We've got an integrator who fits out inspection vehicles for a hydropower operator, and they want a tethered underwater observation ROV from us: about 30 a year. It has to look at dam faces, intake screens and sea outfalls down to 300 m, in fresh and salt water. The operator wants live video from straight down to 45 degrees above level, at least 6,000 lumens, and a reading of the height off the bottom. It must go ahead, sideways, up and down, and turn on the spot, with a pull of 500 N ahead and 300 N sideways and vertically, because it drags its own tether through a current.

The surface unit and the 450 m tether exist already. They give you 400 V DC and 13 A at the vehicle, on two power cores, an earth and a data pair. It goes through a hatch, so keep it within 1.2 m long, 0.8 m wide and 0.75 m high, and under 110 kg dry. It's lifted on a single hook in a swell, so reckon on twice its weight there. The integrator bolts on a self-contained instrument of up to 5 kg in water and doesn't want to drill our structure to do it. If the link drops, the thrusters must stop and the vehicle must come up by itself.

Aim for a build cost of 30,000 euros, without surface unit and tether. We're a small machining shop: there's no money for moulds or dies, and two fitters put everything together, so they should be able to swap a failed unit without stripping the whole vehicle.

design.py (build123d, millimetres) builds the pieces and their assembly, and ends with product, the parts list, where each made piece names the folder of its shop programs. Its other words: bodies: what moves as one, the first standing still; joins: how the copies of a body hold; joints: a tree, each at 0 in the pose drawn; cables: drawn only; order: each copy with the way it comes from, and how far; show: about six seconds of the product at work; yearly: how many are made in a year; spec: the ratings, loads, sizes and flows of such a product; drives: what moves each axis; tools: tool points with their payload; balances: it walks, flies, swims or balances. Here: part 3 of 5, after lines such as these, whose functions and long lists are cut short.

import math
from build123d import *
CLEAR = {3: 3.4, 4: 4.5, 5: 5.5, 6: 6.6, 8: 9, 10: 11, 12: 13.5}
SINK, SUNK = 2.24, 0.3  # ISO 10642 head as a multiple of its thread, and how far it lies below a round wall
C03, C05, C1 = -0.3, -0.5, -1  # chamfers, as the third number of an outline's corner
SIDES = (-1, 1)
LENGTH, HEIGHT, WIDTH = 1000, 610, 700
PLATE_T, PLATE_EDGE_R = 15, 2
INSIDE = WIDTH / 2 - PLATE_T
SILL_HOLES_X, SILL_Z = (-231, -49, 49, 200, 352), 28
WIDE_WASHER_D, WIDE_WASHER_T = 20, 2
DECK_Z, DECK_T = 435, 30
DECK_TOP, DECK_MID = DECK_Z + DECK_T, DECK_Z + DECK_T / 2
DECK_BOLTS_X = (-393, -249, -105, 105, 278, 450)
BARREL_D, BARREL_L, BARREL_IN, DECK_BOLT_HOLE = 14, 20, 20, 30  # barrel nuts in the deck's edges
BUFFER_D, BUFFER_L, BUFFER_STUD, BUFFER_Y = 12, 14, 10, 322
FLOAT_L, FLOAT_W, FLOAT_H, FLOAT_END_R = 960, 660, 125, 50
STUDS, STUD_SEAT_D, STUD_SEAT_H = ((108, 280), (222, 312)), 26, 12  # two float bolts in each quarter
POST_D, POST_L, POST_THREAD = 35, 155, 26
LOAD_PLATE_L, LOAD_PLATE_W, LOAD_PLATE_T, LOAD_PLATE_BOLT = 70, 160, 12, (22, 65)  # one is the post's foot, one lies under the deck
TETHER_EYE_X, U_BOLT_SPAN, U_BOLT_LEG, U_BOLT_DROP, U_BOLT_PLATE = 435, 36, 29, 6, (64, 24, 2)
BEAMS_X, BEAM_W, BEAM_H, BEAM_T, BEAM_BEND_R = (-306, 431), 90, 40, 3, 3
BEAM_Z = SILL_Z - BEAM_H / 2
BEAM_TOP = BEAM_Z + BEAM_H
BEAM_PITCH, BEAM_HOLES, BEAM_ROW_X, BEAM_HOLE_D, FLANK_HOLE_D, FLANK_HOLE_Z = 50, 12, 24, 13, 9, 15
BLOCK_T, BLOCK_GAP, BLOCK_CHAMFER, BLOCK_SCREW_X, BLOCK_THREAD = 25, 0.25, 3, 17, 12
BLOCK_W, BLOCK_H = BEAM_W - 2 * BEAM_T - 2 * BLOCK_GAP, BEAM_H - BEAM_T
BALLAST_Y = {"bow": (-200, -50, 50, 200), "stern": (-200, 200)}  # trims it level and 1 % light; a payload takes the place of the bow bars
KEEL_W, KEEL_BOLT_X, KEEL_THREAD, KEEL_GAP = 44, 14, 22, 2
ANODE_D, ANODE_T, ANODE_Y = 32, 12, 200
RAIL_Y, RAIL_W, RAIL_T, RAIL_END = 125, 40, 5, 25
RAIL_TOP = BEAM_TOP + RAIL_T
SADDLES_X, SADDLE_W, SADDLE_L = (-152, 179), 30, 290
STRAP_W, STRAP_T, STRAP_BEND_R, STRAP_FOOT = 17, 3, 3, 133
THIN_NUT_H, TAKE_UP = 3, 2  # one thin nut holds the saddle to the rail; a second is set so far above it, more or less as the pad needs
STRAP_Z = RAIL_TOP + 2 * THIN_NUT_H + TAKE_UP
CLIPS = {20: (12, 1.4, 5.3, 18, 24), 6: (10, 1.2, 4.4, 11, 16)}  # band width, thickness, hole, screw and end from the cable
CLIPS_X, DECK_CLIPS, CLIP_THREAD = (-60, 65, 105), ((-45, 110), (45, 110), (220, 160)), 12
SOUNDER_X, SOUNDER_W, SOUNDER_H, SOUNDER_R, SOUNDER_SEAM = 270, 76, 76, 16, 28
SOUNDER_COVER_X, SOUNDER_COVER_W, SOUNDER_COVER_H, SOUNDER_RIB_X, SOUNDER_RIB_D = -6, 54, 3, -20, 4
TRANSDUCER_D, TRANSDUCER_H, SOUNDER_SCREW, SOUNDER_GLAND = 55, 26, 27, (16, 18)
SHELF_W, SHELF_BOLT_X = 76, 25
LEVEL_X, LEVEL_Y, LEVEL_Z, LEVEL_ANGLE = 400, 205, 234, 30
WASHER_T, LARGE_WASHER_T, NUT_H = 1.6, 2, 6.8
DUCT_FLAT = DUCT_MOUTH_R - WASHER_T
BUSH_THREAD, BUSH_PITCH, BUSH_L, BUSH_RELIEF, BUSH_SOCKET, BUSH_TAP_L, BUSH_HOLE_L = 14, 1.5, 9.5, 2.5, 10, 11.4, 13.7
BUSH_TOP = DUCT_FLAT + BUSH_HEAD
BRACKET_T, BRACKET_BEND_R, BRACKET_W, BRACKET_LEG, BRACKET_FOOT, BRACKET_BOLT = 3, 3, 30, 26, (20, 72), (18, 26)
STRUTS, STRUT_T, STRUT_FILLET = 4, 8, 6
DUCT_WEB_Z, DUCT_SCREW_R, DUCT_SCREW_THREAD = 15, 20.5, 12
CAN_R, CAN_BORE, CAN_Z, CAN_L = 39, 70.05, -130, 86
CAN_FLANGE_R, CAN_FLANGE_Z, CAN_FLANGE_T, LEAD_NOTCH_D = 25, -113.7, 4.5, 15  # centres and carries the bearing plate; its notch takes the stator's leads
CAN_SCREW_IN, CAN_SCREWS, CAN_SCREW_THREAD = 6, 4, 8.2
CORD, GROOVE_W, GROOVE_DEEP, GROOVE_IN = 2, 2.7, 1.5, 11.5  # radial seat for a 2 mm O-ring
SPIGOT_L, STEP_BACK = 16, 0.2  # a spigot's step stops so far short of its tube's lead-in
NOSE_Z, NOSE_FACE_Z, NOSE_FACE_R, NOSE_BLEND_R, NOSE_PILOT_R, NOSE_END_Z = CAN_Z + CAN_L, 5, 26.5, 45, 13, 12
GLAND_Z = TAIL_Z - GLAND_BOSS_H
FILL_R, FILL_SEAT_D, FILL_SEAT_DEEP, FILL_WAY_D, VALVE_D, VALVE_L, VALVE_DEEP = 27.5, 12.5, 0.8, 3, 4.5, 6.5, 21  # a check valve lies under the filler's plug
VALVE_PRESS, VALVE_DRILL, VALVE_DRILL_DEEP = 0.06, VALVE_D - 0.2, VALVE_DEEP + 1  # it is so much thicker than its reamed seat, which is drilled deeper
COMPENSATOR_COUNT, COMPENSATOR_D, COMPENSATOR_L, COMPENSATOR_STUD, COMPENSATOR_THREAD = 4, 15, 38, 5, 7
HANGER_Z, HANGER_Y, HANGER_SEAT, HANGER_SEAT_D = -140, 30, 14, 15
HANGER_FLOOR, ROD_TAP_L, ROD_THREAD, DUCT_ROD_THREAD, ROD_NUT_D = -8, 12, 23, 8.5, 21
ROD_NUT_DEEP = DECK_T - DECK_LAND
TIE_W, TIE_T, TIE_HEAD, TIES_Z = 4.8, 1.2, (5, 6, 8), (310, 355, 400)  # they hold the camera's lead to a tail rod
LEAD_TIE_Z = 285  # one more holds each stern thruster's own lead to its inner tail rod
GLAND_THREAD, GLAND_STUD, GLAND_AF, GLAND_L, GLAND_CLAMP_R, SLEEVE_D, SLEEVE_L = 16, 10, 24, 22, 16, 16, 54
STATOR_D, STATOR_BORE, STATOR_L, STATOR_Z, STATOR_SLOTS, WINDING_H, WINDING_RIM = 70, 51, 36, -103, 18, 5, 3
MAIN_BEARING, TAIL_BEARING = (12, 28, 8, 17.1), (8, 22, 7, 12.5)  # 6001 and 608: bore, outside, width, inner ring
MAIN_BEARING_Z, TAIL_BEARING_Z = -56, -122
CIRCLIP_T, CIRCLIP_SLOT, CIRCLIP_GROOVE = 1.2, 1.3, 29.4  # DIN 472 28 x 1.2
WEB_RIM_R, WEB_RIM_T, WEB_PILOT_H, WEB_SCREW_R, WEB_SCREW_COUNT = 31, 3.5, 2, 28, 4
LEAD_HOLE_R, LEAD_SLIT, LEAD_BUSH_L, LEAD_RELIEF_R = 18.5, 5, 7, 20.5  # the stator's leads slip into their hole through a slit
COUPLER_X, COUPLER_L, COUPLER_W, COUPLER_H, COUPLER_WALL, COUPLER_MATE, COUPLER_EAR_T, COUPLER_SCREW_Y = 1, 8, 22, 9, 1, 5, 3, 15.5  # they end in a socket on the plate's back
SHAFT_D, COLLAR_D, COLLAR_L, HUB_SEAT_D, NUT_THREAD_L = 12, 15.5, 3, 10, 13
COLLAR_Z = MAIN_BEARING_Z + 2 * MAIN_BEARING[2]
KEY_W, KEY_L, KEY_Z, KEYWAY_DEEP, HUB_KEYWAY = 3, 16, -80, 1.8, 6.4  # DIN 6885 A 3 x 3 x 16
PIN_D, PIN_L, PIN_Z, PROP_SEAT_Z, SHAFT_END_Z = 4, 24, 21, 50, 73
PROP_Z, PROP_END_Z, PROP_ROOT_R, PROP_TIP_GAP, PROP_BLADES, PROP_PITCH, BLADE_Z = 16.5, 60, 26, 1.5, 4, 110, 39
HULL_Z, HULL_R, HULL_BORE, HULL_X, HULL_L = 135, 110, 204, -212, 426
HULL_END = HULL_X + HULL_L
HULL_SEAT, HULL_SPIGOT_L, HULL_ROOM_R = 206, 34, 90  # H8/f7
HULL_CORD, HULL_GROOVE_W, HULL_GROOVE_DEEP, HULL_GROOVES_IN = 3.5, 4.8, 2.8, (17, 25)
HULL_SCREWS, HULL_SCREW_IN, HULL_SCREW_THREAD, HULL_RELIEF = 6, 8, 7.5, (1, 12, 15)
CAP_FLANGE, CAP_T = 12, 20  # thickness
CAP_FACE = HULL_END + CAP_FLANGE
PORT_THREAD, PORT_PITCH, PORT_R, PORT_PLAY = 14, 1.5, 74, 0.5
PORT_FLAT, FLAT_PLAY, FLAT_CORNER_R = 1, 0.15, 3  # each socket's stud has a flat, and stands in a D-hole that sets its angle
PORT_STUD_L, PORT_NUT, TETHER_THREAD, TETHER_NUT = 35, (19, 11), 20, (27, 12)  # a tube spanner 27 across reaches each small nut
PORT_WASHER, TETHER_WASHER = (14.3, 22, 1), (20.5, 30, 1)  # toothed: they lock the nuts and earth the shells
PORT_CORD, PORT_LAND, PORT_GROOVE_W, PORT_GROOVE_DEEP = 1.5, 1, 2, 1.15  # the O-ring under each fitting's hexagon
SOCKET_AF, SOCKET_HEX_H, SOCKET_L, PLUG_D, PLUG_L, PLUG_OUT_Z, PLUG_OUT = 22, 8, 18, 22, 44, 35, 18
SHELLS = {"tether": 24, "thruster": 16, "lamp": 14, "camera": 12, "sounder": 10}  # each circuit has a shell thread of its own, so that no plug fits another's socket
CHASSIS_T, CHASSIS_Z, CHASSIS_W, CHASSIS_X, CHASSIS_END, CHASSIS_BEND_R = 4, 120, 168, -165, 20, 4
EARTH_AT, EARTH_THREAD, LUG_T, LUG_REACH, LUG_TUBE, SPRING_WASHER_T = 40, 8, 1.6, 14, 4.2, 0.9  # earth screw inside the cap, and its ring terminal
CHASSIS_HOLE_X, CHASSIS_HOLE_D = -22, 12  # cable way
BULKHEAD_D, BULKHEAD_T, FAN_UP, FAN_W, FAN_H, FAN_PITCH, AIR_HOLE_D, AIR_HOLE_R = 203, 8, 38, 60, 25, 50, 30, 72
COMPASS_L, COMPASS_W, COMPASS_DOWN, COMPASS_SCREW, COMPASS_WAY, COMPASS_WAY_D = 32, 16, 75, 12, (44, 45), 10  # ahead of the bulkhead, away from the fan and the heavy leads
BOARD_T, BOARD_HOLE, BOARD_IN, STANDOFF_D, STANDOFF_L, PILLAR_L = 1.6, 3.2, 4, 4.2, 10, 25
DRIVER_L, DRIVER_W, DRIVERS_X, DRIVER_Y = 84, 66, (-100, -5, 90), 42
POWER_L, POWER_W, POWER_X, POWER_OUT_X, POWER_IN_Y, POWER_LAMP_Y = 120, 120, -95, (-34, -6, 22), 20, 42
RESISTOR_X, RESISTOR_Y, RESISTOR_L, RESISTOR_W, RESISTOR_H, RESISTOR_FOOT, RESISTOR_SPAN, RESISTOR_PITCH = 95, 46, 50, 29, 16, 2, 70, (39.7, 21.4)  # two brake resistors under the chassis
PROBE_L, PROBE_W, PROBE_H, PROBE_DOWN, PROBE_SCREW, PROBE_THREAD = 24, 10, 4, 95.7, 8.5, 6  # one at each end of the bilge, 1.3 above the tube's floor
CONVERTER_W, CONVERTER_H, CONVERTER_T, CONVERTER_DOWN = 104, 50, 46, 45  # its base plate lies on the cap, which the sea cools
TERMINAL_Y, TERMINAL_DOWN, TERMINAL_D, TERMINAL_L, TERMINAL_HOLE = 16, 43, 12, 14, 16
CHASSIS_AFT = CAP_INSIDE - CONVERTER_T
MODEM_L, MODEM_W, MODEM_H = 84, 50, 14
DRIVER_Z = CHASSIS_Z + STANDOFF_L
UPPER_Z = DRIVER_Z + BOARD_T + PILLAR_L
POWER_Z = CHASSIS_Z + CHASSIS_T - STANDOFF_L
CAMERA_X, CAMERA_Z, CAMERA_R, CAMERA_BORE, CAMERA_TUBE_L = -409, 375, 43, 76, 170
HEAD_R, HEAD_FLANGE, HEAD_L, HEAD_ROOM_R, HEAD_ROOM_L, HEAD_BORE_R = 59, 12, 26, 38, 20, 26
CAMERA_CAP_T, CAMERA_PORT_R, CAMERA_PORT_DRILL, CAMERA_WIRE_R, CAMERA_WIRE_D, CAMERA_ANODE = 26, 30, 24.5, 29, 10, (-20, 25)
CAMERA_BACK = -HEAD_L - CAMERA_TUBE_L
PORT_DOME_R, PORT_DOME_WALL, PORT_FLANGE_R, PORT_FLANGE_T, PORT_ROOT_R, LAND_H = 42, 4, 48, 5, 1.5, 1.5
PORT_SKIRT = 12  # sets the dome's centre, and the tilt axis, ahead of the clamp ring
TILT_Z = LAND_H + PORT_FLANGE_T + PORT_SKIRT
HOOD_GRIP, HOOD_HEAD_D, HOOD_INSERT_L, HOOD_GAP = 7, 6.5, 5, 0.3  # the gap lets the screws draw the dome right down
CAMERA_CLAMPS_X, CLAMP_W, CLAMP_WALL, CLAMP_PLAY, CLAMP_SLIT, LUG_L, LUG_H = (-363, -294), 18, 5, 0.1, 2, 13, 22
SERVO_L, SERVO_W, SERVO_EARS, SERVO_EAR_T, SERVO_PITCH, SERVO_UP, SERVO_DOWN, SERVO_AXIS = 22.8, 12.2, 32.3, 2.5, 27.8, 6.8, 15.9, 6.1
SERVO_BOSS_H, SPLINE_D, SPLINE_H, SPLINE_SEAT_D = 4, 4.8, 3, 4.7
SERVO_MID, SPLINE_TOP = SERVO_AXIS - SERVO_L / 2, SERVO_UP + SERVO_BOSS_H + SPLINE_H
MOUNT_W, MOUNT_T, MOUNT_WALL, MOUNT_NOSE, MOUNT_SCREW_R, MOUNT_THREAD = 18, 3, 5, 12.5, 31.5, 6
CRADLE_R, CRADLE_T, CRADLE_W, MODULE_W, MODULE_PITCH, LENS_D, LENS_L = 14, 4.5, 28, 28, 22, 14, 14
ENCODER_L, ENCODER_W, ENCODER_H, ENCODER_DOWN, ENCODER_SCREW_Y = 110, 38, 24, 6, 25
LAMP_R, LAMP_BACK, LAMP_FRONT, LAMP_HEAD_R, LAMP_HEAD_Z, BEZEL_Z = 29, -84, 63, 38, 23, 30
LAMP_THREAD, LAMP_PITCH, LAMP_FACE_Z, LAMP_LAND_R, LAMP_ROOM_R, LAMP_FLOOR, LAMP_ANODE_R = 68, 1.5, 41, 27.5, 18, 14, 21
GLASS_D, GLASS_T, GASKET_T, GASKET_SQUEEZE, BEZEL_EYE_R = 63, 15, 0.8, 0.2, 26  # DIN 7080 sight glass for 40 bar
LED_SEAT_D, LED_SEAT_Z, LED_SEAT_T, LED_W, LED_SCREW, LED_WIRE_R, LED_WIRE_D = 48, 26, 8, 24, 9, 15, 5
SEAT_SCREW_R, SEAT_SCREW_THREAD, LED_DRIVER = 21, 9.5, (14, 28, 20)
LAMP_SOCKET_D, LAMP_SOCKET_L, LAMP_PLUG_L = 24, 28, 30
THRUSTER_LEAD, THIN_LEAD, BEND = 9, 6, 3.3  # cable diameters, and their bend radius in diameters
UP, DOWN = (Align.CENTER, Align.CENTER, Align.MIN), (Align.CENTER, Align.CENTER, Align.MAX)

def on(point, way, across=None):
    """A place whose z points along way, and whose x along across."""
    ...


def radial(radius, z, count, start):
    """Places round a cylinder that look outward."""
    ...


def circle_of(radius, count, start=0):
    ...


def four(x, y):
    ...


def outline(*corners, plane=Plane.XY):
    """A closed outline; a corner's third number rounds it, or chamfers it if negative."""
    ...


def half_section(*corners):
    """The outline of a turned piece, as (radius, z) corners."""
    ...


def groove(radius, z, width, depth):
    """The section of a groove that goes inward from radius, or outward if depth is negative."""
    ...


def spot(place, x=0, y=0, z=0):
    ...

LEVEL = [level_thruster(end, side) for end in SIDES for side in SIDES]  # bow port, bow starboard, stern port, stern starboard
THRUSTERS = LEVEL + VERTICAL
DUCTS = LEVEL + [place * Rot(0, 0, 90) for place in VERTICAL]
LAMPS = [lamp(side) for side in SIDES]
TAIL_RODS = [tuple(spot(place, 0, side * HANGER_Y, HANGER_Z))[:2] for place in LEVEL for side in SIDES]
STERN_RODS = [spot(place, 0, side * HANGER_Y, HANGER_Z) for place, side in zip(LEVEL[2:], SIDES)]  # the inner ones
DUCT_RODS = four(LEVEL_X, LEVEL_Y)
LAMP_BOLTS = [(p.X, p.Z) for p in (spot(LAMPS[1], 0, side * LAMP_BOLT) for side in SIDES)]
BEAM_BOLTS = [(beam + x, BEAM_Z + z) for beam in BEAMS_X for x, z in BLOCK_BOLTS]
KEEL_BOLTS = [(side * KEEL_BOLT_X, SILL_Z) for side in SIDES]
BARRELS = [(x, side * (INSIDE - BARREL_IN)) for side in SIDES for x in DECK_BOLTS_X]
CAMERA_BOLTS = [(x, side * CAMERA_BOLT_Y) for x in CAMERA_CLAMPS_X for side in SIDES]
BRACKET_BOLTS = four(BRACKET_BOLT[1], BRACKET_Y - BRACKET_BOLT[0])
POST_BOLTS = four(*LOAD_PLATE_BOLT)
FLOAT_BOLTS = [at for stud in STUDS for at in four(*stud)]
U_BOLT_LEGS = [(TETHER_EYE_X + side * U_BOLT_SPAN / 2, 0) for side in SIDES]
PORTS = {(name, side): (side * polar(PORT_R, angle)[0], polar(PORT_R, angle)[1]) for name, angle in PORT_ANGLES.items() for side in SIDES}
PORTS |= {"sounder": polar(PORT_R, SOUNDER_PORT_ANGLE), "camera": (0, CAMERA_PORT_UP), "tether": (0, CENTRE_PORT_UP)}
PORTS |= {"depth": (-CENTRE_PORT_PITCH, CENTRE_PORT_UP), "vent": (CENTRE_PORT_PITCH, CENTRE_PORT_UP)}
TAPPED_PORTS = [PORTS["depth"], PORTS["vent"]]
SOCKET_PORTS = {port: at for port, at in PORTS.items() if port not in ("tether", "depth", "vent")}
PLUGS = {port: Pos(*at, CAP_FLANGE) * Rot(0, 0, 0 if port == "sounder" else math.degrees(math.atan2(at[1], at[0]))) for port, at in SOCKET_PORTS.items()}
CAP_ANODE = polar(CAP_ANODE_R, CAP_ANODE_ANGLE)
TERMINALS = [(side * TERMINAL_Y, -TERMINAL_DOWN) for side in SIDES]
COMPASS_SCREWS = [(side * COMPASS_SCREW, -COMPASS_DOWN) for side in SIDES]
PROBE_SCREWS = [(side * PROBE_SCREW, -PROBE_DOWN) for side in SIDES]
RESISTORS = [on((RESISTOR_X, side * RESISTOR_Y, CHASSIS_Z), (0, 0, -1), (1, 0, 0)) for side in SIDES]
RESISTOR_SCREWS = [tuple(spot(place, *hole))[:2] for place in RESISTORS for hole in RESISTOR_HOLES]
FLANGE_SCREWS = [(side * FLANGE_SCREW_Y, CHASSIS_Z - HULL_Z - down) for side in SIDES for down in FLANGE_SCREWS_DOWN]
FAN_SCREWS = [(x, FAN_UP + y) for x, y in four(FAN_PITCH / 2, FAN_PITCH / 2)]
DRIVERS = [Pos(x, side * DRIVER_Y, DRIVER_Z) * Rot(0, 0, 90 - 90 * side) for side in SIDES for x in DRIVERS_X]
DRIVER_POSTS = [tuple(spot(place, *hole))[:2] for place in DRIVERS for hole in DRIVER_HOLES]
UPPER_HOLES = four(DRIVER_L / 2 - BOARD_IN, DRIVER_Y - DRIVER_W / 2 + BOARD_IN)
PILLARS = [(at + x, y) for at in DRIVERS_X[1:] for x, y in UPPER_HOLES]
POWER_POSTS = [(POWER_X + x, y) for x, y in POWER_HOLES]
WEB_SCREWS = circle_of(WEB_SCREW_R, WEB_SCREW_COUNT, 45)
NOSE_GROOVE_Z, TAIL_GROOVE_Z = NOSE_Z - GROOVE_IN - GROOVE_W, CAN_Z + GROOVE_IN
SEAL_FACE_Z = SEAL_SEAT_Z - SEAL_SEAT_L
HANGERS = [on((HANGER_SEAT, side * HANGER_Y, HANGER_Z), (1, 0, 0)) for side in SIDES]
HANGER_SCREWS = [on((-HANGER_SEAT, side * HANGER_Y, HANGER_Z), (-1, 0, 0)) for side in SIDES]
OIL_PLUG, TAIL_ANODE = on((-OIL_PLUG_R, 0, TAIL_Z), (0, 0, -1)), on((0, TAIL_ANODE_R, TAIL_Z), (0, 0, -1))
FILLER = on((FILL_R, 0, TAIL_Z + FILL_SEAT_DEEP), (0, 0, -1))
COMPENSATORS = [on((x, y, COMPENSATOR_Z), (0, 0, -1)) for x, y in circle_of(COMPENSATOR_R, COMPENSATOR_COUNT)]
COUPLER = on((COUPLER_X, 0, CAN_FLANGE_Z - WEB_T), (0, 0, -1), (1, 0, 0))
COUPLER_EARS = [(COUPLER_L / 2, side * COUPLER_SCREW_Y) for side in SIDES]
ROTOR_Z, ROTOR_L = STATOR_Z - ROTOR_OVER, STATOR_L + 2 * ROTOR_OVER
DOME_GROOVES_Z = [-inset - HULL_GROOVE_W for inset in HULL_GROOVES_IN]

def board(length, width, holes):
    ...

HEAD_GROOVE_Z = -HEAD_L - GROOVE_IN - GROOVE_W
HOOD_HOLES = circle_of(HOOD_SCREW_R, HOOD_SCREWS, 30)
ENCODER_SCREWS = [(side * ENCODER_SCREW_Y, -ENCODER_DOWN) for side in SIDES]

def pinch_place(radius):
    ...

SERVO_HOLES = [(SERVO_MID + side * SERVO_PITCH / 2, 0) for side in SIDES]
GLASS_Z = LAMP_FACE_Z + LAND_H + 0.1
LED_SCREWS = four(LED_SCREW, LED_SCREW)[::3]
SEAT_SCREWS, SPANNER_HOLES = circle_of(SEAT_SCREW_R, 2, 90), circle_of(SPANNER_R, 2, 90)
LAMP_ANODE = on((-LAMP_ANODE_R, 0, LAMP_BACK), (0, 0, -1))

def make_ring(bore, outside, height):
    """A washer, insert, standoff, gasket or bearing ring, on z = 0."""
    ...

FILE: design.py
def make_motor_socket():
    """Lies on z = 0, with its mouth at x = 0; one corner of the mouth is filled, as a key."""
    with BuildPart() as socket:
        Box(COUPLER_L, COUPLER_W, COUPLER_H, align=(Align.MIN, Align.CENTER, Align.MIN))
        with BuildSketch():
            with Locations((COUPLER_L / 2, 0)):
                SlotCenterToCenter(2 * COUPLER_SCREW_Y, COUPLER_L, rotation=90)
            with Locations(*COUPLER_EARS):
                Circle(CLEAR[3] / 2, mode=Mode.SUBTRACT)
        extrude(amount=COUPLER_EAR_T)
        extrude(coupler_tongue(), COUPLER_MATE, mode=Mode.SUBTRACT)
        with Locations((3, 0, COUPLER_H)):
            Box(2, 6, COUPLER_WALL, align=DOWN, mode=Mode.SUBTRACT)  # window for the plug's catch
    return socket.part


def coupler_tongue():
    half, top = COUPLER_W / 2 - COUPLER_WALL, COUPLER_H - COUPLER_WALL
    return outline((-half, COUPLER_WALL), (half, COUPLER_WALL), (half, top, -2), (-half, top), plane=Plane.YZ)


def make_motor_plug():
    """In its socket's frame."""
    top = COUPLER_H - COUPLER_WALL
    with BuildPart() as plug:
        with Locations((0, 0, COUPLER_H / 2)):
            Box(COUPLER_L, COUPLER_W, top, align=(Align.MAX, Align.CENTER, Align.CENTER))
        extrude(coupler_tongue(), COUPLER_MATE)
        extrude(outline((2, top), (4, top), (2, top + 0.4), plane=Plane.XZ), 2.5, both=True)
    return plug.part


def make_fill_valve():
    """A sprung ball in a sleeve, which an expander pin locks in its reamed seat; the oil passes downward."""
    radius = (VALVE_D + VALVE_PRESS) / 2
    with BuildPart() as valve:
        revolve(half_section((0, 1), (1, 1), (1, 0), (radius, 0, C03), (radius, VALVE_L), (1, VALVE_L), (1, VALVE_L - 2), (0, VALVE_L - 2)), Axis.Z)
    return valve.part


def make_compensator():
    """A sprung piston with a rolling diaphragm, in a cartridge: the sea comes in through the stud, and the oil through the key's hexagon."""
    with BuildPart() as cartridge:
        revolve(half_section((1, -COMPENSATOR_STUD), (2.5, -COMPENSATOR_STUD, C05), (2.5, 0), (COMPENSATOR_D / 2, 0, C05), (COMPENSATOR_D / 2, COMPENSATOR_L, C05), (0, COMPENSATOR_L), (0, 1), (1, 1)), Axis.Z)
        with BuildSketch(Plane.XY.offset(COMPENSATOR_L)):
            RegularPolygon(3, 6, major_radius=False)
        extrude(amount=-3, mode=Mode.SUBTRACT)
    return cartridge.part


def port_fitting(stud, corners, thread_d=PORT_THREAD, flats=SOCKET_AF):
    """A fitting with a threaded stud, a hexagon with a groove for its O-ring, and a round body."""
    with BuildPart() as fitting:
        revolve(half_section((0, -stud), (thread_d / 2, -stud, C1), (thread_d / 2, 0), (flats / 2 - 1, 0), (flats / 2 - 1, SOCKET_HEX_H), *corners), Axis.Z)
        with BuildSketch():
            RegularPolygon(flats / 2, 6, major_radius=False)
        extrude(amount=SOCKET_HEX_H)
        revolve(groove(thread_d / 2 + PORT_LAND, 0, PORT_GROOVE_DEEP, -PORT_GROOVE_W), Axis.Z, mode=Mode.SUBTRACT)
    return fitting.part


def make_socket(circuit, stud, **size):
    r = SHELLS[circuit] / 2
    return port_fitting(stud, [(r, SOCKET_HEX_H), (r, SOCKET_L, C05), (0, SOCKET_L)], **size)


def make_panel_socket(circuit, thread_d=PORT_THREAD, flats=SOCKET_AF):
    with BuildPart() as socket:
        add(make_socket(circuit, PORT_STUD_L, thread_d=thread_d, flats=flats))
        with Locations((PORT_FLAT - thread_d / 2, 0)):
            Box(thread_d, thread_d, PORT_STUD_L, align=(Align.MAX, Align.CENTER, Align.MAX), mode=Mode.SUBTRACT)
    return socket.part


def make_lamp_socket():
    return port_fitting(LAMP_FLOOR, [(LAMP_SOCKET_D / 2, SOCKET_HEX_H), (LAMP_SOCKET_D / 2, LAMP_SOCKET_L, C1), (SHELLS["lamp"] / 2, LAMP_SOCKET_L), (SHELLS["lamp"] / 2, LAMP_SOCKET_L + 8, C05), (0, LAMP_SOCKET_L + 8)])


def make_depth_sensor():
    return port_fitting(CAP_T, [(9, SOCKET_HEX_H), (9, 24, 2), (2, 24), (2, 18), (0, 18)])


def make_vent_plug():
    return port_fitting(CAP_T, [(7, SOCKET_HEX_H), (7, 12), (9, 12), (9, 20, C1), (0, 20)])


def make_plug(circuit, length=PLUG_L, outlet=PLUG_OUT_Z, d=PLUG_D):
    """A locking sleeve and its moulded body, in its socket's frame; the lead leaves along +x at that height."""
    r, shell = d / 2, SHELLS[circuit] / 2
    with BuildPart() as plug:
        revolve(half_section((shell, SOCKET_HEX_H), (r + 0.5, SOCKET_HEX_H, C05), (r + 0.5, 25, C03), (r, 25), (r, length, 3), (0, length), (0, SOCKET_L), (shell, SOCKET_L)), Axis.Z)
        if outlet:
            with Locations(on((0, 0, outlet), (1, 0, 0))):
                Cylinder(THRUSTER_LEAD / 2 + 1.5, PLUG_OUT, align=UP)
    return plug.part


def make_lamp_plug():
    shell = SHELLS["lamp"] / 2
    with BuildPart() as plug:
        revolve(half_section((shell, 0), (11, 0, C05), (11, 7), (9.5, 9), (8.5, LAMP_PLUG_L, 4), (0, LAMP_PLUG_L), (0, 8), (shell, 8)), Axis.Z)
    return plug.part


def make_sounder():
    along, up = SOUNDER_GLAND
    with BuildPart() as sounder:
        with BuildSketch():
            RectangleRounded(SOUNDER_W, SOUNDER_W, SOUNDER_R)
        extrude(amount=SOUNDER_H)
        fillet(sounder.edges().group_by(Axis.Z)[-1], 3)
        with BuildSketch(Plane.XY.offset(SOUNDER_H)), Locations((SOUNDER_COVER_X, 0)):
            RectangleRounded(SOUNDER_COVER_W, SOUNDER_COVER_W, SOUNDER_R - 4)
        extrude(amount=SOUNDER_COVER_H)
        with Locations(*[(SOUNDER_RIB_X, side * SOUNDER_W / 2) for side in SIDES]):
            Cylinder(SOUNDER_RIB_D / 2, SOUNDER_H - 4, align=UP)
        with BuildSketch(Plane.XY.offset(SOUNDER_SEAM)):
            Rectangle(SOUNDER_W, SOUNDER_W + SOUNDER_RIB_D)
            RectangleRounded(SOUNDER_W - 3, SOUNDER_W - 3, SOUNDER_R - 1.5, mode=Mode.SUBTRACT)
        extrude(amount=2, mode=Mode.SUBTRACT)  # the lid's seam
        with Locations(on((along, SOUNDER_W / 2, up), (0, 1, 0))):
            Cylinder(6, 12, align=UP)
        with Locations(*four(SOUNDER_SCREW, SOUNDER_SCREW)):
            Hole(5 / 2, 12)
    return sounder.part


def make_transducer():
    with BuildPart() as face:
        revolve(half_section((0, -TRANSDUCER_H), (TRANSDUCER_D / 2, -TRANSDUCER_H, 2), (TRANSDUCER_D / 2, 0), (0, 0)), Axis.Z)
    return face.part


def make_converter():
    """In the cap's x and y, under its base plate at z = 0."""
    with BuildPart() as converter:
        with BuildSketch():
            with Locations((0, -CONVERTER_DOWN)):
                RectangleRounded(CONVERTER_W, CONVERTER_H, 4)
            with Locations(*FLANGE_SCREWS):
                Circle(CLEAR[5] / 2, mode=Mode.SUBTRACT)
        extrude(amount=-CONVERTER_T)
        with Locations(*[(x, y, -CONVERTER_T) for x, y in TERMINALS]):
            Cylinder(TERMINAL_D / 2, TERMINAL_L, align=DOWN)
    return converter.part


def make_compass():
    with BuildPart() as compass:
        add(board(COMPASS_L, COMPASS_W, [(x, 0) for x, _ in COMPASS_SCREWS]))
        Box(14, COMPASS_W - 2, 8, align=UP)
    return compass.part


def make_modem():
    with BuildPart() as modem:
        add(board(MODEM_L, MODEM_W, UPPER_HOLES))
        Box(MODEM_L - 18, MODEM_W - 6, MODEM_H, align=UP)
    return modem.part

def make_fan():
    with BuildPart() as fan:
        with BuildSketch():
            RectangleRounded(FAN_W, FAN_W, 4)
            Circle(FAN_W / 2 - 2, mode=Mode.SUBTRACT)
            with Locations(*four(FAN_PITCH / 2, FAN_PITCH / 2)):
                Circle(CLEAR[4] / 2, mode=Mode.SUBTRACT)
        extrude(amount=FAN_H)
        Cylinder(14, FAN_H - 2, align=UP)
        with PolarLocations(0, 2, 0, 180):
            Box(FAN_W - 2, 3, 3, align=UP)
        with Locations((0, 0, 13)), PolarLocations(20, 7):
            Box(14.5, 16, 1.2, rotation=(40, 0, 0))
    return fan.part


def make_dome_port():
    with BuildPart() as dome:
        with Locations((0, 0, PORT_FLANGE_T + PORT_SKIRT)):
            Sphere(PORT_DOME_R, arc_size1=0, align=UP)
            Sphere(PORT_DOME_R - PORT_DOME_WALL, mode=Mode.SUBTRACT)
        for radius, height in ((PORT_DOME_R, PORT_FLANGE_T + PORT_SKIRT), (PORT_FLANGE_R, PORT_FLANGE_T)):
            add(make_ring(2 * (PORT_DOME_R - PORT_DOME_WALL), 2 * radius, height))
        root = dome.edges().filter_by(GeomType.CIRCLE).filter_by_position(Axis.Z, PORT_FLANGE_T - 0.1, PORT_FLANGE_T + 0.1)
        fillet([edge for edge in root if abs(edge.radius - PORT_DOME_R) < 0.1], PORT_ROOT_R)
    return dome.part


def make_servo_case():
    with BuildPart() as case:
        with Locations((SERVO_MID, 0, -SERVO_DOWN)):
            Box(SERVO_L, SERVO_W, SERVO_UP + SERVO_DOWN, align=UP)
        with BuildSketch():
            with Locations((SERVO_MID, 0)):
                RectangleRounded(SERVO_EARS, SERVO_W, 1)
            with Locations(*SERVO_HOLES):
                Circle(1.2, mode=Mode.SUBTRACT)
        extrude(amount=SERVO_EAR_T)
        Cylinder(5.8, SERVO_UP + SERVO_BOSS_H, align=UP)
        with Locations((-6.6, 0)):
            Cylinder(2.8, SERVO_UP + SERVO_BOSS_H, align=UP)
        with Locations((0, 0, SERVO_UP + SERVO_BOSS_H)):
            Hole(SPLINE_D / 2 + 0.2, 2)
    return case.part


def make_servo_output():
    with BuildPart() as output:
        with Locations((0, 0, SPLINE_TOP)):
            Cylinder(SPLINE_D / 2, SPLINE_H + 2, align=DOWN)
            Hole(1, SPLINE_H + 1)
            with PolarLocations(SPLINE_D / 2, 21):
                Box(0.48, 0.3, SPLINE_H - 0.4, align=DOWN, mode=Mode.SUBTRACT)  # between the teeth
    return output.part


def make_camera_module():
    with BuildPart() as module:
        with BuildSketch():
            RectangleRounded(MODULE_W, MODULE_W, 2)
            with Locations(*four(MODULE_PITCH / 2, MODULE_PITCH / 2)):
                Circle(1.2, mode=Mode.SUBTRACT)
        extrude(amount=3)
        Box(LENS_D + 1, LENS_D + 1, 7, align=UP)
        Cylinder(LENS_D / 2, 3 + LENS_L, align=UP)
    return module.part


def make_video_encoder():
    with BuildPart() as encoder:
        Box(ENCODER_W, ENCODER_H, ENCODER_L, align=UP)
        with BuildSketch():
            SlotCenterToCenter(2 * ENCODER_SCREW_Y, 10)
            with Locations((-ENCODER_SCREW_Y, 0), (ENCODER_SCREW_Y, 0)):
                Circle(CLEAR[3] / 2, mode=Mode.SUBTRACT)
        extrude(amount=3)
    return encoder.part


def make_led():
    with BuildPart() as led:
        with BuildSketch():
            Rectangle(LED_W, LED_W)
            with Locations(*LED_SCREWS):
                Circle(CLEAR[3] / 2, mode=Mode.SUBTRACT)
        extrude(amount=1.5)
        Cylinder(LED_W / 2 - 3, 2.2, align=UP)
    return led.part


def make_led_driver():
    with BuildPart() as driver:
        Box(*LED_DRIVER, align=DOWN)
        with Locations((0, 0, -LED_DRIVER[2])):
            Box(5, 8, 7, align=DOWN)  # keyed header, with the plug of the socket's leads in it
    return driver.part


# ---- Where each copy goes, in the order of assembly
PLACES, BODIES, JOINS, ORDER = {}, {"frame": []}, [], []
X, Y, Z = Vector(1, 0, 0), Vector(0, 1, 0), Vector(0, 0, 1)
FLIP, PORT_SEAL = Rot(180, 0, 0), Pos(0, 0, PORT_GROOVE_DEEP / 2)


def way_in(frame, way):
    return [round(v, 6) for v in spot(frame, *way) - frame.position]


class Group:
    """A sub-assembly: its steps, with places and ways given in its own frame."""

    def __init__(self, name=None, frame=Location(), body=None):
        self.name, self.frame, self.body, self.steps = name, frame, body, []

    def copy(self, piece, place, body=None):
        PLACES.setdefault(piece, []).append(self.frame * place)
        name = f"{piece}-{len(PLACES[piece])}"
        if body or self.body:
            BODIES.setdefault(body or self.body, []).append(name)
        return name

    def step(self, names, way, travel, **more):
        self.steps.append({"put": names, "from": way_in(self.frame, way), "travel": travel, **more} if self.steps else {"put": names})

    def put(self, piece, *places, way=None, travel=30, body=None, join=None):
        """Copies come along way, or else each along its own z."""
        ways = {}
        for place in places:
            ways.setdefault(tuple(way or way_in(place, Z)), []).append(self.copy(piece, place, body))
        for along, names in ways.items():
            self.step(names, along, travel)
            JOINS.extend([name, *join] for name in names if join)
        return names[0]

    def take(self, group, way, travel):
        ORDER.append({"group": group.name, "steps": group.steps})
        self.step(["@" + group.name], way, travel)

    def fasten(self, screw, washer, thickness, *places, travel=30):
        self.put(washer, *places, travel=5)
        self.put(screw, *[place * Pos(0, 0, thickness) for place in places], travel=travel)


def at_z(z):
    return Pos(0, 0, z)


def flat(points, z, turn=Location()):
    return [Pos(x, y, z) * turn for x, y in points]


def bearing(group, name, z, rotor):
    rings = [group.copy(f"{name} inner ring", at_z(z), rotor), group.copy(f"{name} outer ring", at_z(z), "frame")]
    group.step(rings, -Z, 80)
    return rings


THRUSTER_NAMES = ["bow port", "bow starboard", "stern port", "stern starboard", "vertical port", "vertical starboard"]


def thruster(k):
    name, frame = THRUSTER_NAMES[k], THRUSTERS[k]
    rotor = f"{name} rotor"
    unit, spindle, magnets, can, tail = (Group(f"{name} {part}", frame) for part in ("thruster", "spindle", "magnets", "can", "tail"))
    duct = Group(f"{name} duct", DUCTS[k])

    shaft = spindle.put("Shaft", at_z(0), body=rotor)
    spindle.put("Seal head", at_z(COLLAR_Z + COLLAR_L), travel=110, body=rotor, join=(shaft, "press"))
    for z in (MAIN_BEARING_Z + MAIN_BEARING[2], MAIN_BEARING_Z):
        JOINS.append([bearing(spindle, "Main bearing", z, rotor)[0], shaft, "press"])
    hub = magnets.put("Rotor hub", at_z(0), body=rotor)
    magnets.put("Rotor", at_z(ROTOR_Z), way=-Z, travel=45, body=rotor, join=(hub, "glue"))
    tube = can.put("Motor can", at_z(CAN_Z))
    can.step(stator := [can.copy(piece, at_z(STATOR_Z)) for piece in ("Stator", "Windings")], Z, 70)
    JOINS.append([stator[0], tube, "glue"])
    cap = tail.put("Motor tail", at_z(0))
    tail.put("Can O-ring", at_z(TAIL_GROOVE_Z + GROOVE_W / 2), travel=10)
    tail.put("Fill valve", FILLER * at_z(-VALVE_DEEP), travel=25, join=(cap, "press"))
    tail.put("Lead gland", on((0, 0, GLAND_Z), -Z, X), travel=15)  # the lead's crimped contacts pass through it, and then click into the motor plug
    duct.put("Duct", at_z(0))
    pads = radial(DUCT_FLAT, 0, 2, 0)
    bush = duct.put("Duct bush", *(pads[:1] if frame in LEVEL else pads), travel=12)

    nose = unit.put("Motor nose", at_z(0))
    unit.put("Compensator", *COMPENSATORS, travel=55)
    unit.put("Nose O-ring", at_z(NOSE_GROOVE_Z + GROOVE_W / 2), way=-Z, travel=15)
    unit.put("Seal seat", at_z(SEAL_FACE_Z), way=-Z, travel=60, join=(nose, "press"))
    unit.take(spindle, -Z, 140)
    unit.put("Circlip", at_z(MAIN_BEARING_Z - CIRCLIP_T), way=-Z, travel=70, join=(nose, "snap"))
    unit.put("Key", on((HUB_SEAT_D / 2 - KEYWAY_DEEP, 0, KEY_Z), X, Z), travel=5, body=rotor)
    unit.take(magnets, -Z, 70)
    unit.put("Rotor nut", at_z(ROTOR_Z) * FLIP, travel=20, body=rotor)
    JOINS.append([bearing(unit, "Tail bearing", TAIL_BEARING_Z, rotor)[0], shaft, "press"])
    unit.take(can, -Z, 90)
    web = unit.put("Bearing plate", at_z(CAN_FLANGE_Z), way=-Z, travel=20)
    unit.put("Button screw M3x8", *flat(WEB_SCREWS, CAN_FLANGE_Z - WEB_RIM_T, FLIP), travel=22)
    unit.put("Motor lead bush", Pos(LEAD_HOLE_R, 0, CAN_FLANGE_Z - LEAD_BUSH_L), way=-Z, travel=20, join=(web, "press"))
    socket = unit.put("Motor socket", COUPLER, travel=10)
    unit.put("Button screw M3x8", *[COUPLER * place for place in flat(COUPLER_EARS, COUPLER_EAR_T)], travel=15)
    unit.put("Motor plug", COUPLER, way=-X, travel=COUPLER_MATE + 2, join=(socket, "snap"))
    unit.take(tail, -Z, 25)
    for z in (NOSE_Z - CAN_SCREW_IN, CAN_Z + CAN_SCREW_IN):
        unit.put("Can screw", *radial(CAN_R - SUNK, z, CAN_SCREWS, 45), travel=12)
    unit.fasten("Oil plug", "Oil plug seal", 1, OIL_PLUG, FILLER, travel=12)
    unit.put("Button anode", TAIL_ANODE, travel=8)
    unit.put("Drive pin", on((-PIN_L / 2, 0, PIN_Z), X), travel=20, body=rotor, join=(shaft, "press"))
    unit.take(duct, Z, 85)
    unit.put("Duct screw", *flat(circle_of(DUCT_SCREW_R, STRUTS, 45), DUCT_WEB_Z - SUNK), travel=80)
    unit.put("Right propeller" if k in (0, 3, 4) else "Left propeller", at_z(0), travel=62, body=rotor)
    unit.put("Washer M8", at_z(PROP_END_Z), travel=12, body=rotor)
    unit.put("Lock nut M8", at_z(PROP_END_Z + WASHER_T), travel=12, body=rotor)
    if frame in LEVEL:
        rods = [unit.put("Tail rod", place * at_z(HANGER_FLOOR - HANGER_SEAT), travel=50, join=(cap, "glue")) for place in HANGERS]
        unit.put("Hanger screw", *HANGER_SCREWS, travel=30)
        rods.append(unit.put("Duct rod", pads[0] * at_z(-BUSH_L), travel=20, join=(bush, "glue")))
        for rod, place in zip(rods, [*HANGERS, pads[0]]):
            unit.put("Deck bush", on((DECK_Z - LEVEL_Z, place.position.Y, place.position.Z), -X), way=X, travel=40, join=(rod, "glue"))
    else:
        side = SIDES[k - len(LEVEL)]
        unit.put("Duct bracket", on((0, -side * BUSH_TOP, DECK_T / 2), Z, Y * side), way=Y * -side, travel=5)
        unit.put("Screw M8x20", on((0, -side * (BUSH_TOP + BRACKET_T), 0), Y * -side), travel=22)
    return unit


def lamp_unit(frame, name):
    unit, seat = Group(f"{name} lamp", frame), Group(f"{name} lamp seat", frame)
    disc = seat.put("LED seat", at_z(LED_SEAT_Z))
    seat.put("Lamp lead bush", Pos(LED_WIRE_R, 0, LED_SEAT_Z), travel=10, join=(disc, "press"))
    seat.put("LED", at_z(LED_SEAT_Z + LED_SEAT_T), travel=5)
    seat.put("Screw M3x6", *flat(LED_SCREWS, LED_SEAT_Z + LED_SEAT_T + 1.5), travel=8)
    seat.put("LED driver", at_z(LED_SEAT_Z), way=-Z, travel=5, join=(disc, "glue"))
    body = unit.put("Lamp body", at_z(0))
    unit.put("Port O-ring", at_z(LAMP_BACK) * FLIP * PORT_SEAL, travel=5)
    unit.put("Lamp socket", at_z(LAMP_BACK) * FLIP, travel=16)  # first, while its leads can turn; their plug then reaches the driver outside the mouth
    unit.put("Button anode", LAMP_ANODE, travel=8)
    unit.take(seat, Z, 50)
    unit.put("Screw M3x16", *flat(SEAT_SCREWS, LED_SEAT_Z + LED_SEAT_T), travel=28)
    unit.put("Lamp O-ring", at_z(LAMP_FACE_Z + 0.8), travel=5)
    unit.put("Lamp glass", at_z(GLASS_Z), travel=5)
    unit.put("Glass gasket", at_z(GLASS_Z + GLASS_T), travel=5)
    unit.put("Slip ring", at_z(GLASS_Z + GLASS_T + GASKET_T), travel=5)
    unit.put("Bezel", at_z(0), travel=30)
    unit.put("Lamp clamp", at_z(0), way=-Z, travel=135, join=(body, "clamp"))
    unit.put("Pinch screw", Rot(0, 0, 180) * pinch_place(LAMP_R), travel=22)
    unit.put("Lamp plug", at_z(LAMP_BACK - LAMP_SOCKET_L) * FLIP, travel=10)
    return unit


CAMERA = on((CAMERA_X, 0, CAMERA_Z), -X, -Y)
SERVO = CAMERA * on((0, 0, TILT_Z), X, Z)
CAMERA_SOCKET = on((0, CAMERA_PORT_R, -CAMERA_CAP_T), -Z, -X)


def camera_unit():
    unit, back, tilt = Group("camera", CAMERA), Group("camera back", CAMERA * at_z(CAMERA_BACK)), Group("tilt unit", SERVO)
    tilt.put("Servo mount", at_z(0))
    tilt.step([tilt.copy("Servo case", at_z(0)), tilt.copy("Servo output", at_z(0), "cradle")], Z, 20)
    tilt.put("Tapping screw", *flat(SERVO_HOLES, SERVO_EAR_T), travel=12)
    tilt.put("Cradle", at_z(0), travel=4, body="cradle", join=("Servo output-1", "press"))
    tilt.put("Spline screw", at_z(SPLINE_TOP + 2), travel=8, body="cradle")
    module = on((CRADLE_R + CRADLE_T, 0, 0), X, Y)
    tilt.put("Camera module", module, travel=5, body="cradle")
    tilt.put("Tapping screw", *[module * place for place in flat(four(MODULE_PITCH / 2, MODULE_PITCH / 2)[::3], 3)], travel=12, body="cradle")
    back.put("Camera cap", at_z(0))
    back.put("Port O-ring", CAMERA_SOCKET * PORT_SEAL, travel=5)
    back.put("Camera socket", CAMERA_SOCKET, travel=22)  # first, while its lead can turn; that then plugs into the encoder
    back.put("Button anode", on((*CAMERA_ANODE, -CAMERA_CAP_T), -Z), travel=8)
    back.put("Camera O-ring", at_z(GROOVE_IN + GROOVE_W / 2), travel=10)
    back.put("Video encoder", Pos(0, -ENCODER_DOWN, SPIGOT_L), travel=5)
    back.put("Screw M3x8", *flat(ENCODER_SCREWS, SPIGOT_L + 3), travel=10)
    tube = back.put("Camera tube", at_z(0), travel=SPIGOT_L + ENCODER_L + 5)
    unit.put("Camera head", at_z(0))
    unit.take(tilt, Z, 30)
    unit.put("Screw M3x8", *flat([(side * MOUNT_SCREW_R, 0) for side in SIDES], MOUNT_T - HEAD_ROOM_L), travel=10)
    unit.put("Dome O-ring", at_z(LAND_H - GROOVE_DEEP / 2), travel=5)
    unit.put("Dome port", at_z(LAND_H), travel=60)
    hood = Group("hood", CAMERA)
    hood.put("Hood insert", *flat(HOOD_HOLES, HOOD_GAP, FLIP), travel=8, join=(hood.put("Hood", at_z(0)), "press"))
    unit.take(hood, Z, 65)
    unit.put("Hood screw", *flat(HOOD_HOLES, -HOOD_GRIP, FLIP), travel=40)
    unit.put("Camera O-ring", at_z(HEAD_GROOVE_Z + GROOVE_W / 2), way=-Z, travel=10)
    unit.take(back, -Z, 20)
    for z in (-HEAD_L - CAN_SCREW_IN, CAMERA_BACK + CAN_SCREW_IN):
        unit.put("Can screw", *radial(CAMERA_R - SUNK, z, CAN_SCREWS, 45), travel=12)
    for x in CAMERA_CLAMPS_X:
        place = at_z(CAMERA_X - x) * Rot(0, 0, 90)
        unit.put("Camera clamp", place, way=-Z, travel=210, join=(tube, "clamp"))
        unit.put("Pinch screw", place * Rot(0, 0, 90) * pinch_place(CAMERA_R), travel=22)
    unit.put("Camera plug", at_z(CAMERA_BACK) * CAMERA_SOCKET, travel=12)
    return unit


CAP = on((HULL_END, 0, HULL_Z), X, Y)
DOME = on((HULL_X, 0, HULL_Z), -X, -Y)
EARTH = on((EARTH_AT, EARTH_AT, CAP_FLANGE - CAP_T), -Z, -X - Y)
BULKHEAD = on((CHASSIS_X, 0, HULL_Z), -X, -Y)
PROBE = on((0, -PROBE_DOWN, 0), -Z, -X)
OUTLETS = {
    ("Socket", "Angle plug"): [(name, side) for name in ("vertical", "bow", "stern") for side in SIDES],
    ("Lamp outlet", "Lamp angle plug"): [("lamp", side) for side in SIDES],
    ("Camera outlet", "Camera angle plug"): ["camera"],
    ("Sounder outlet", "Sounder plug"): ["sounder"],
}


def housing_unit():
    unit, cap, dome, rack = Group("housing"), Group("cap and rack", CAP), Group("dome", DOME), Group("rack")
    chassis = rack.put("Chassis", at_z(CHASSIS_Z))
    rack.put("Standoff", *flat(DRIVER_POSTS, CHASSIS_Z), way=-Z, travel=12, join=(chassis, "press"))
    rack.put("Standoff", *flat(POWER_POSTS, CHASSIS_Z + CHASSIS_T, FLIP), way=Z, travel=12, join=(chassis, "press"))
    rack.put("Grommet", Pos(CHASSIS_HOLE_X, 0, CHASSIS_Z), travel=8, join=(chassis, "snap"))
    rack.put("Brake resistor", *RESISTORS, travel=5)  # on heat paste
    rack.put("Screw M3x8", *flat(RESISTOR_SCREWS, CHASSIS_Z - RESISTOR_FOOT, FLIP), travel=10)
    rack.put("Driver board", *DRIVERS, travel=10)
    rack.put("Screw M3x6", *flat([post for post in DRIVER_POSTS if min(math.dist(post, p) for p in PILLARS) > 1], DRIVER_Z + BOARD_T), travel=8)
    rack.put("Pillar", *flat(PILLARS, DRIVER_Z + BOARD_T), travel=8)
    rack.put("Control board", Pos(DRIVERS_X[1], 0, UPPER_Z), travel=10)
    rack.put("Tether modem", Pos(DRIVERS_X[2], 0, UPPER_Z), travel=10)
    rack.put("Screw M3x6", *flat(PILLARS, UPPER_Z + BOARD_T), travel=8)
    rack.put("Power board", Pos(POWER_X, 0, POWER_Z) * FLIP, travel=10)
    rack.put("Screw M3x6", *flat(POWER_POSTS, POWER_Z - BOARD_T, FLIP), travel=8)
    for group, piece in ((cap, "Hull cap"), (dome, "Hull dome")):
        group.put(piece, at_z(0))
        for z in DOME_GROOVES_Z:
            group.put("Hull O-ring", at_z(z + HULL_GROOVE_W / 2), way=-Z, travel=25)
    cap.put("Leak probe", at_z(-HULL_SPIGOT_L) * PROBE, travel=5)
    cap.put("Screw M3x6", *flat(PROBE_SCREWS, -HULL_SPIGOT_L - BOARD_T, FLIP), travel=8)
    cap.put("Earth terminal", EARTH, travel=5)
    cap.fasten("Screw M4x8", "Spring washer", SPRING_WASHER_T, EARTH * at_z(LUG_T), travel=10)
    cap.put("Port O-ring", *flat([*SOCKET_PORTS.values(), *TAPPED_PORTS], CAP_FLANGE, PORT_SEAL), travel=5)
    cap.put("Tether O-ring", Pos(*PORTS["tether"], CAP_FLANGE) * PORT_SEAL, travel=5)
    for (socket, _), ports in OUTLETS.items():
        cap.put(socket, *[PLUGS[port] for port in ports], travel=PORT_STUD_L + 2)
    cap.put("Tether socket", Pos(*PORTS["tether"], CAP_FLANGE), travel=PORT_STUD_L + 2)
    for name, ports, (*_, thickness) in (("Socket", SOCKET_PORTS.values(), PORT_WASHER), ("Tether socket", [PORTS["tether"]], TETHER_WASHER)):
        cap.put(f"{name} washer", *flat(ports, CAP_FLANGE - CAP_T, FLIP), travel=30)
        cap.put(f"{name} nut", *flat(ports, CAP_FLANGE - CAP_T - thickness, FLIP), travel=30)
    cap.fasten("Screw M6x20", "Anode", ANODE_T, Pos(*CAP_ANODE, CAP_FLANGE), travel=22)
    cap.put("Depth sensor", Pos(*PORTS["depth"], CAP_FLANGE), travel=22)
    cap.put("Vent plug", Pos(*PORTS["vent"], CAP_FLANGE), travel=22)
    cap.put("Tether cap", Pos(*PORTS["tether"], CAP_FLANGE), travel=12)
    for (_, plug), ports in OUTLETS.items():
        cap.put(plug, *[PLUGS[port] for port in ports], travel=12)
    cap.put("Bus converter", at_z(CAP_FLANGE - CAP_T), way=-Z, travel=30)  # on heat paste
    cap.take(rack, -Z, 30)
    cap.put("Screw M5x60", *flat(FLANGE_SCREWS, CHASSIS_AFT - CHASSIS_T - HULL_END, FLIP), travel=62)
    cap.frame = BULKHEAD
    wall = Group("bulkhead", BULKHEAD)
    wall.put("Bulkhead", at_z(0))
    wall.put("Leak probe", PROBE, travel=5)
    wall.put("Screw M3x8", *flat(PROBE_SCREWS, -BOARD_T, FLIP), travel=10)
    cap.take(wall, Z, 10)
    cap.put("Screw M4x12", *flat(FLANGE_SCREWS, BULKHEAD_T), travel=14)
    cap.put("Fan", Pos(0, FAN_UP, BULKHEAD_T), travel=5)
    cap.put("Fan screw", *flat(FAN_SCREWS, BULKHEAD_T + FAN_H), travel=38)
    cap.put("Pillar", *flat(COMPASS_SCREWS, BULKHEAD_T), travel=8)
    cap.put("Compass", Pos(0, -COMPASS_DOWN, BULKHEAD_T + PILLAR_L), travel=5)
    cap.put("Screw M3x6", *flat(COMPASS_SCREWS, BULKHEAD_T + PILLAR_L + BOARD_T), travel=8)
    tube = on((HULL_X, 0, HULL_Z), X, Y)
    unit.put("Hull tube", tube)
    unit.take(cap, X, HULL_L)
    unit.take(dome, -X, HULL_SPIGOT_L + 5)
    for z in (HULL_SCREW_IN, HULL_L - HULL_SCREW_IN):
        unit.put("Hull screw", *[tube * place for place in radial(HULL_R - SUNK, z, HULL_SCREWS, 30)], travel=14)
    return unit


def beam_unit(x, name):
    unit = Group(f"{name} beam", Pos(x, 0, BEAM_Z))
    unit.put("Cross beam", at_z(0))
    unit.put("End block", *[on((0, y, 0), -Y, X) for y in (BLOCK_T - INSIDE, INSIDE)], way=-Z, travel=40)
    unit.put("Ballast bar", *[Pos(0, y, BLOCK_H) for y in BALLAST_Y[name]], way=-Z, travel=40)
    unit.put("Button screw M6x12", *flat(four(BLOCK_SCREW_X, INSIDE - BLOCK_T / 2) + [(0, y + way * BEAM_PITCH / 2) for y in BALLAST_Y[name] for way in SIDES], BEAM_H), travel=14)
    return unit


def sounder_unit():
    unit = Group("sounder", Pos(SOUNDER_X, 0, BEAM_TOP))
    unit.put("Sounder shelf", at_z(-RAIL_T))
    unit.step([unit.copy(piece, at_z(0)) for piece in ("Sounder", "Transducer")], Z, 30)
    unit.put("Screw M5x12", *flat(four(SOUNDER_SCREW, SOUNDER_SCREW), -RAIL_T, FLIP), travel=14)
    return unit


def deck_unit():
    unit, post = Group("deck"), Group("lifting post")
    foot = post.put("Load plate", at_z(DECK_TOP))
    post.put("Lifting post", at_z(DECK_TOP), travel=14, join=(foot, "weld"))  # a 5 mm TIG fillet all round
    deck = unit.put("Deck", at_z(DECK_Z))
    unit.put("Barrel nut", *flat(BARRELS, DECK_MID + BARREL_L / 2, Rot(0, 0, 90)), travel=28)
    unit.put("Buffer", *[on((end * LENGTH / 2, side * BUFFER_Y, DECK_MID), X * end) for end in SIDES for side in SIDES], travel=12)
    unit.take(camera_unit(), -Z, 20)
    unit.fasten("Screw M6x40", "Washer M6", WASHER_T, *flat(CAMERA_BOLTS, DECK_TOP), travel=42)
    for k in range(len(LEVEL)):
        unit.take(thruster(k), -Z, 35)
    JOINS.extend([f"Deck bush-{k + 1}", deck, "press"] for k in range(len(PLACES["Deck bush"])))
    unit.fasten("Lock nut M8", "Wide washer", WIDE_WASHER_T, *flat(TAIL_RODS + DUCT_RODS, DECK_TOP - ROD_NUT_DEEP), travel=15)
    unit.steps[-2]["travel"] = 15
    unit.put("Tether eye", Pos(TETHER_EYE_X, 0, DECK_Z), way=-Z, travel=32)
    unit.fasten("Lock nut M8", "Float washer", LARGE_WASHER_T, *flat(U_BOLT_LEGS, DECK_TOP - ROD_NUT_DEEP), travel=15)
    unit.steps[-2]["travel"] = 15
    unit.take(post, Z, 5)
    unit.put("Load plate", at_z(DECK_Z - LOAD_PLATE_T), way=-Z, travel=280)
    unit.put("Post screw", *flat(POST_BOLTS, DECK_TOP + LOAD_PLATE_T), travel=72)
    unit.put("Lock nut M8", *flat(POST_BOLTS, DECK_Z - LOAD_PLATE_T, FLIP), travel=16)
    clips = [on((x, y, DECK_Z), -Z, Y) for x, y in DECK_CLIPS]
    unit.put("Small P-clip", *clips, travel=5)
    unit.put("Screw M4x12", *[clip * Pos(CLIPS[6][3], 0, 2 * CLIPS[6][1]) for clip in clips], travel=14)
    return unit


def bolt_on(side, points):
    return [on((x, side * WIDTH / 2, z), Y * side) for x, z in points]

def vehicle():
    rov = Group()
    rov.put("Keel beam", at_z(BEAM_Z))
    anodes = [on((KEEL_W / 2, side * ANODE_Y, SILL_Z), X) for side in SIDES]
    rov.fasten("Screw M6x20", "Anode", ANODE_T, *anodes, travel=22)
    rov.put("Rail", *[Pos(0, side * RAIL_Y, BEAM_TOP) for side in SIDES], travel=10)
    rov.fasten("Screw M6x16", "Washer M6", WASHER_T, *flat(four(KEEL_BOLT_X, RAIL_Y), RAIL_TOP), travel=18)
    for x, name in zip(BEAMS_X, ("bow", "stern")):
        rov.take(beam_unit(x, name), -Z, 10)
    rov.take(sounder_unit(), -Z, 90)
    through = [(x, side * RAIL_Y, z) for x, z in (*((x, BEAM_TOP - BEAM_T) for x in BEAMS_X), *((SOUNDER_X + way * SHELF_BOLT_X, BEAM_TOP - RAIL_T) for way in SIDES)) for side in SIDES]
    rov.fasten("Screw M6x20", "Washer M6", WASHER_T, *[Pos(x, y, RAIL_TOP) for x, y, _ in through], travel=22)
    rov.put("Lock nut M6", *[Pos(*point) * FLIP for point in through], travel=12)
    rov.put("Saddle", *[on((x, 0, BEAM_Z), X, Y) for x in SADDLES_X], way=-Z, travel=10)
    studs = [(x, side * RAIL_Y) for x in SADDLES_X for side in SIDES]
    rov.put("Saddle bolt", *flat(studs, BEAM_Z, FLIP), travel=68)
    for z in (RAIL_TOP, STRAP_Z - THIN_NUT_H):
        rov.put("Thin nut M6", *flat(studs, z), travel=22)
    for k, x in enumerate(SADDLES_X, 1):
        rov.put("Saddle pad", on((x, 0, HULL_Z), X, Y), way=Z, join=(f"Saddle-{k}", "glue"))
    rov.take(housing_unit(), Z, 120)
    rov.put("Strap", *[on((x, 0, HULL_Z), X, Y) for x in SADDLES_X], way=Z, travel=200)
    rov.put("Lock nut M6", *flat(studs, STRAP_Z + STRAP_T), travel=14)
    clips = [on((x, side * BUNDLE_Y, RAIL_TOP), Z, Y * -side) for x in CLIPS_X for side in SIDES]
    rov.put("Large P-clip", *clips, travel=5)
    rov.put("Screw M5x8", *[clip * Pos(CLIPS[20][3], 0, 2 * CLIPS[20][1]) for clip in clips], travel=10)
    for side in SIDES:
        rov.put("Side plate", on((0, side * (INSIDE + PLATE_T / 2) + PLATE_T / 2, 0), -Y, X), way=Y * side)
        if side < 0:
            rov.take(deck_unit(), Z, 470)
        rov.fasten("Screw M8x35", "Wide washer", WIDE_WASHER_T, *bolt_on(side, BEAM_BOLTS + KEEL_BOLTS), travel=38)
        rov.fasten("Screw M8x45", "Wide washer", WIDE_WASHER_T, *bolt_on(side, [(x, DECK_MID) for x in DECK_BOLTS_X]), travel=48)
    for side, frame, name in zip(SIDES, LAMPS, ("port", "starboard")):
        rov.take(lamp_unit(frame, name), way_in(frame, Z), 240)
        rov.fasten("Screw M8x30", "Wide washer", WIDE_WASHER_T, *bolt_on(side, LAMP_BOLTS), travel=32)
    rov.put("Float", at_z(DECK_TOP), travel=POST_L + 10)
    rov.fasten("Float bolt", "Float washer", LARGE_WASHER_T, *flat(FLOAT_BOLTS, DECK_TOP + FLOAT_H - STUD_SEAT_H), travel=165)
    for place in flat(FLOAT_BOLTS, DECK_Z, FLIP):
        rov.fasten("Lock nut M8", "Wide washer", WIDE_WASHER_T, place, travel=30)
        rov.steps[-2]["travel"] = 30
    for k, side in enumerate(SIDES, len(LEVEL)):
        rov.take(thruster(k), Z, 400)
        rov.fasten("Screw M8x35", "Washer M8", WASHER_T, *bolt_on(side, [(0, DECK_MID)]), travel=38)
    rov.put("Screw M6x45", *flat(BRACKET_BOLTS, DECK_TOP + BRACKET_T), travel=48)
    rov.fasten("Lock nut M6", "Washer M6", WASHER_T, *flat(BRACKET_BOLTS, DECK_Z, FLIP), travel=14)
    rov.steps[-2]["travel"] = 14
    rov.put("Lifting eye", at_z(DECK_TOP + POST_L), travel=25)
    rov.put("Cable tie", *[on((*TAIL_RODS[-1], z), Z, -Y) for z in TIES_Z], join=(f"Tail rod-{len(TAIL_RODS)}", "tie"))
    for rod in STERN_RODS:
        rov.put("Long cable tie", on((rod.X, rod.Y, LEAD_TIE_Z), Z, -X), join=(f"Tail rod-{TAIL_RODS.index((rod.X, rod.Y)) + 1}", "tie"))
    rov.steps[-3:] = [{"put": step["put"], "in_place": "tied"} for step in rov.steps[-3:]]
    ORDER.extend(rov.steps)


BUNDLE_Y, BUNDLE_Z = RAIL_Y + CLIPS[20][3], RAIL_TOP + CLIPS[20][1] + 10
vehicle()


def copies(piece, shape):
    return [place * shape for place in PLACES[piece]]


def lead(d, *corners, finish="black rubber", bodies=("frame", "frame")):
    """A cable that runs straight from corner to corner, and bends round each."""
    points = [Vector(corner) for corner in corners]
    ways = [(b - a).normalized() for a, b in zip(points, points[1:])]
    through = [(points[0], ways[0])]
    for corner, before, after in zip(points[1:], ways, ways[1:]):
        back = BEND * d * math.tan(math.radians(before.get_angle(after)) / 2)
        through += [(corner - before * back, before), (corner + after * back, after)]
    through.append((points[-1], ways[-1]))
    return {"d": d, "finish": finish, "through": [[bodies[k > 0], [round(v, 2) for v in point], [round(v, 4) for v in way]] for k, (point, way) in enumerate(through)]}


def pair(d, aside, *corners):
    """A red core and a black one, so far to each side of the corners."""
    return [lead(d, *[Vector(corner) + Vector(aside) * side for corner in corners], finish=colour) for side, colour in zip(SIDES, ("#c0281e plastic", "black plastic"))]


def from_plug(port, run):
    return [spot(CAP * PLUGS[port], PLUG_OUT + out, 0, PLUG_OUT_Z) for out in (0, run)]


def to_thruster(k, run):
    return [spot(THRUSTERS[k], 0, 0, z) for z in (GLAND_Z - GLAND_L - SLEEVE_L - run, GLAND_Z + GLAND_STUD)]


def tail_of(port, x=None):
    stud = CAP_T if PORTS[port] in TAPPED_PORTS else PORT_STUD_L
    return Vector(x or CAP_FACE - stud, PORTS[port][0], HULL_Z + PORTS[port][1])
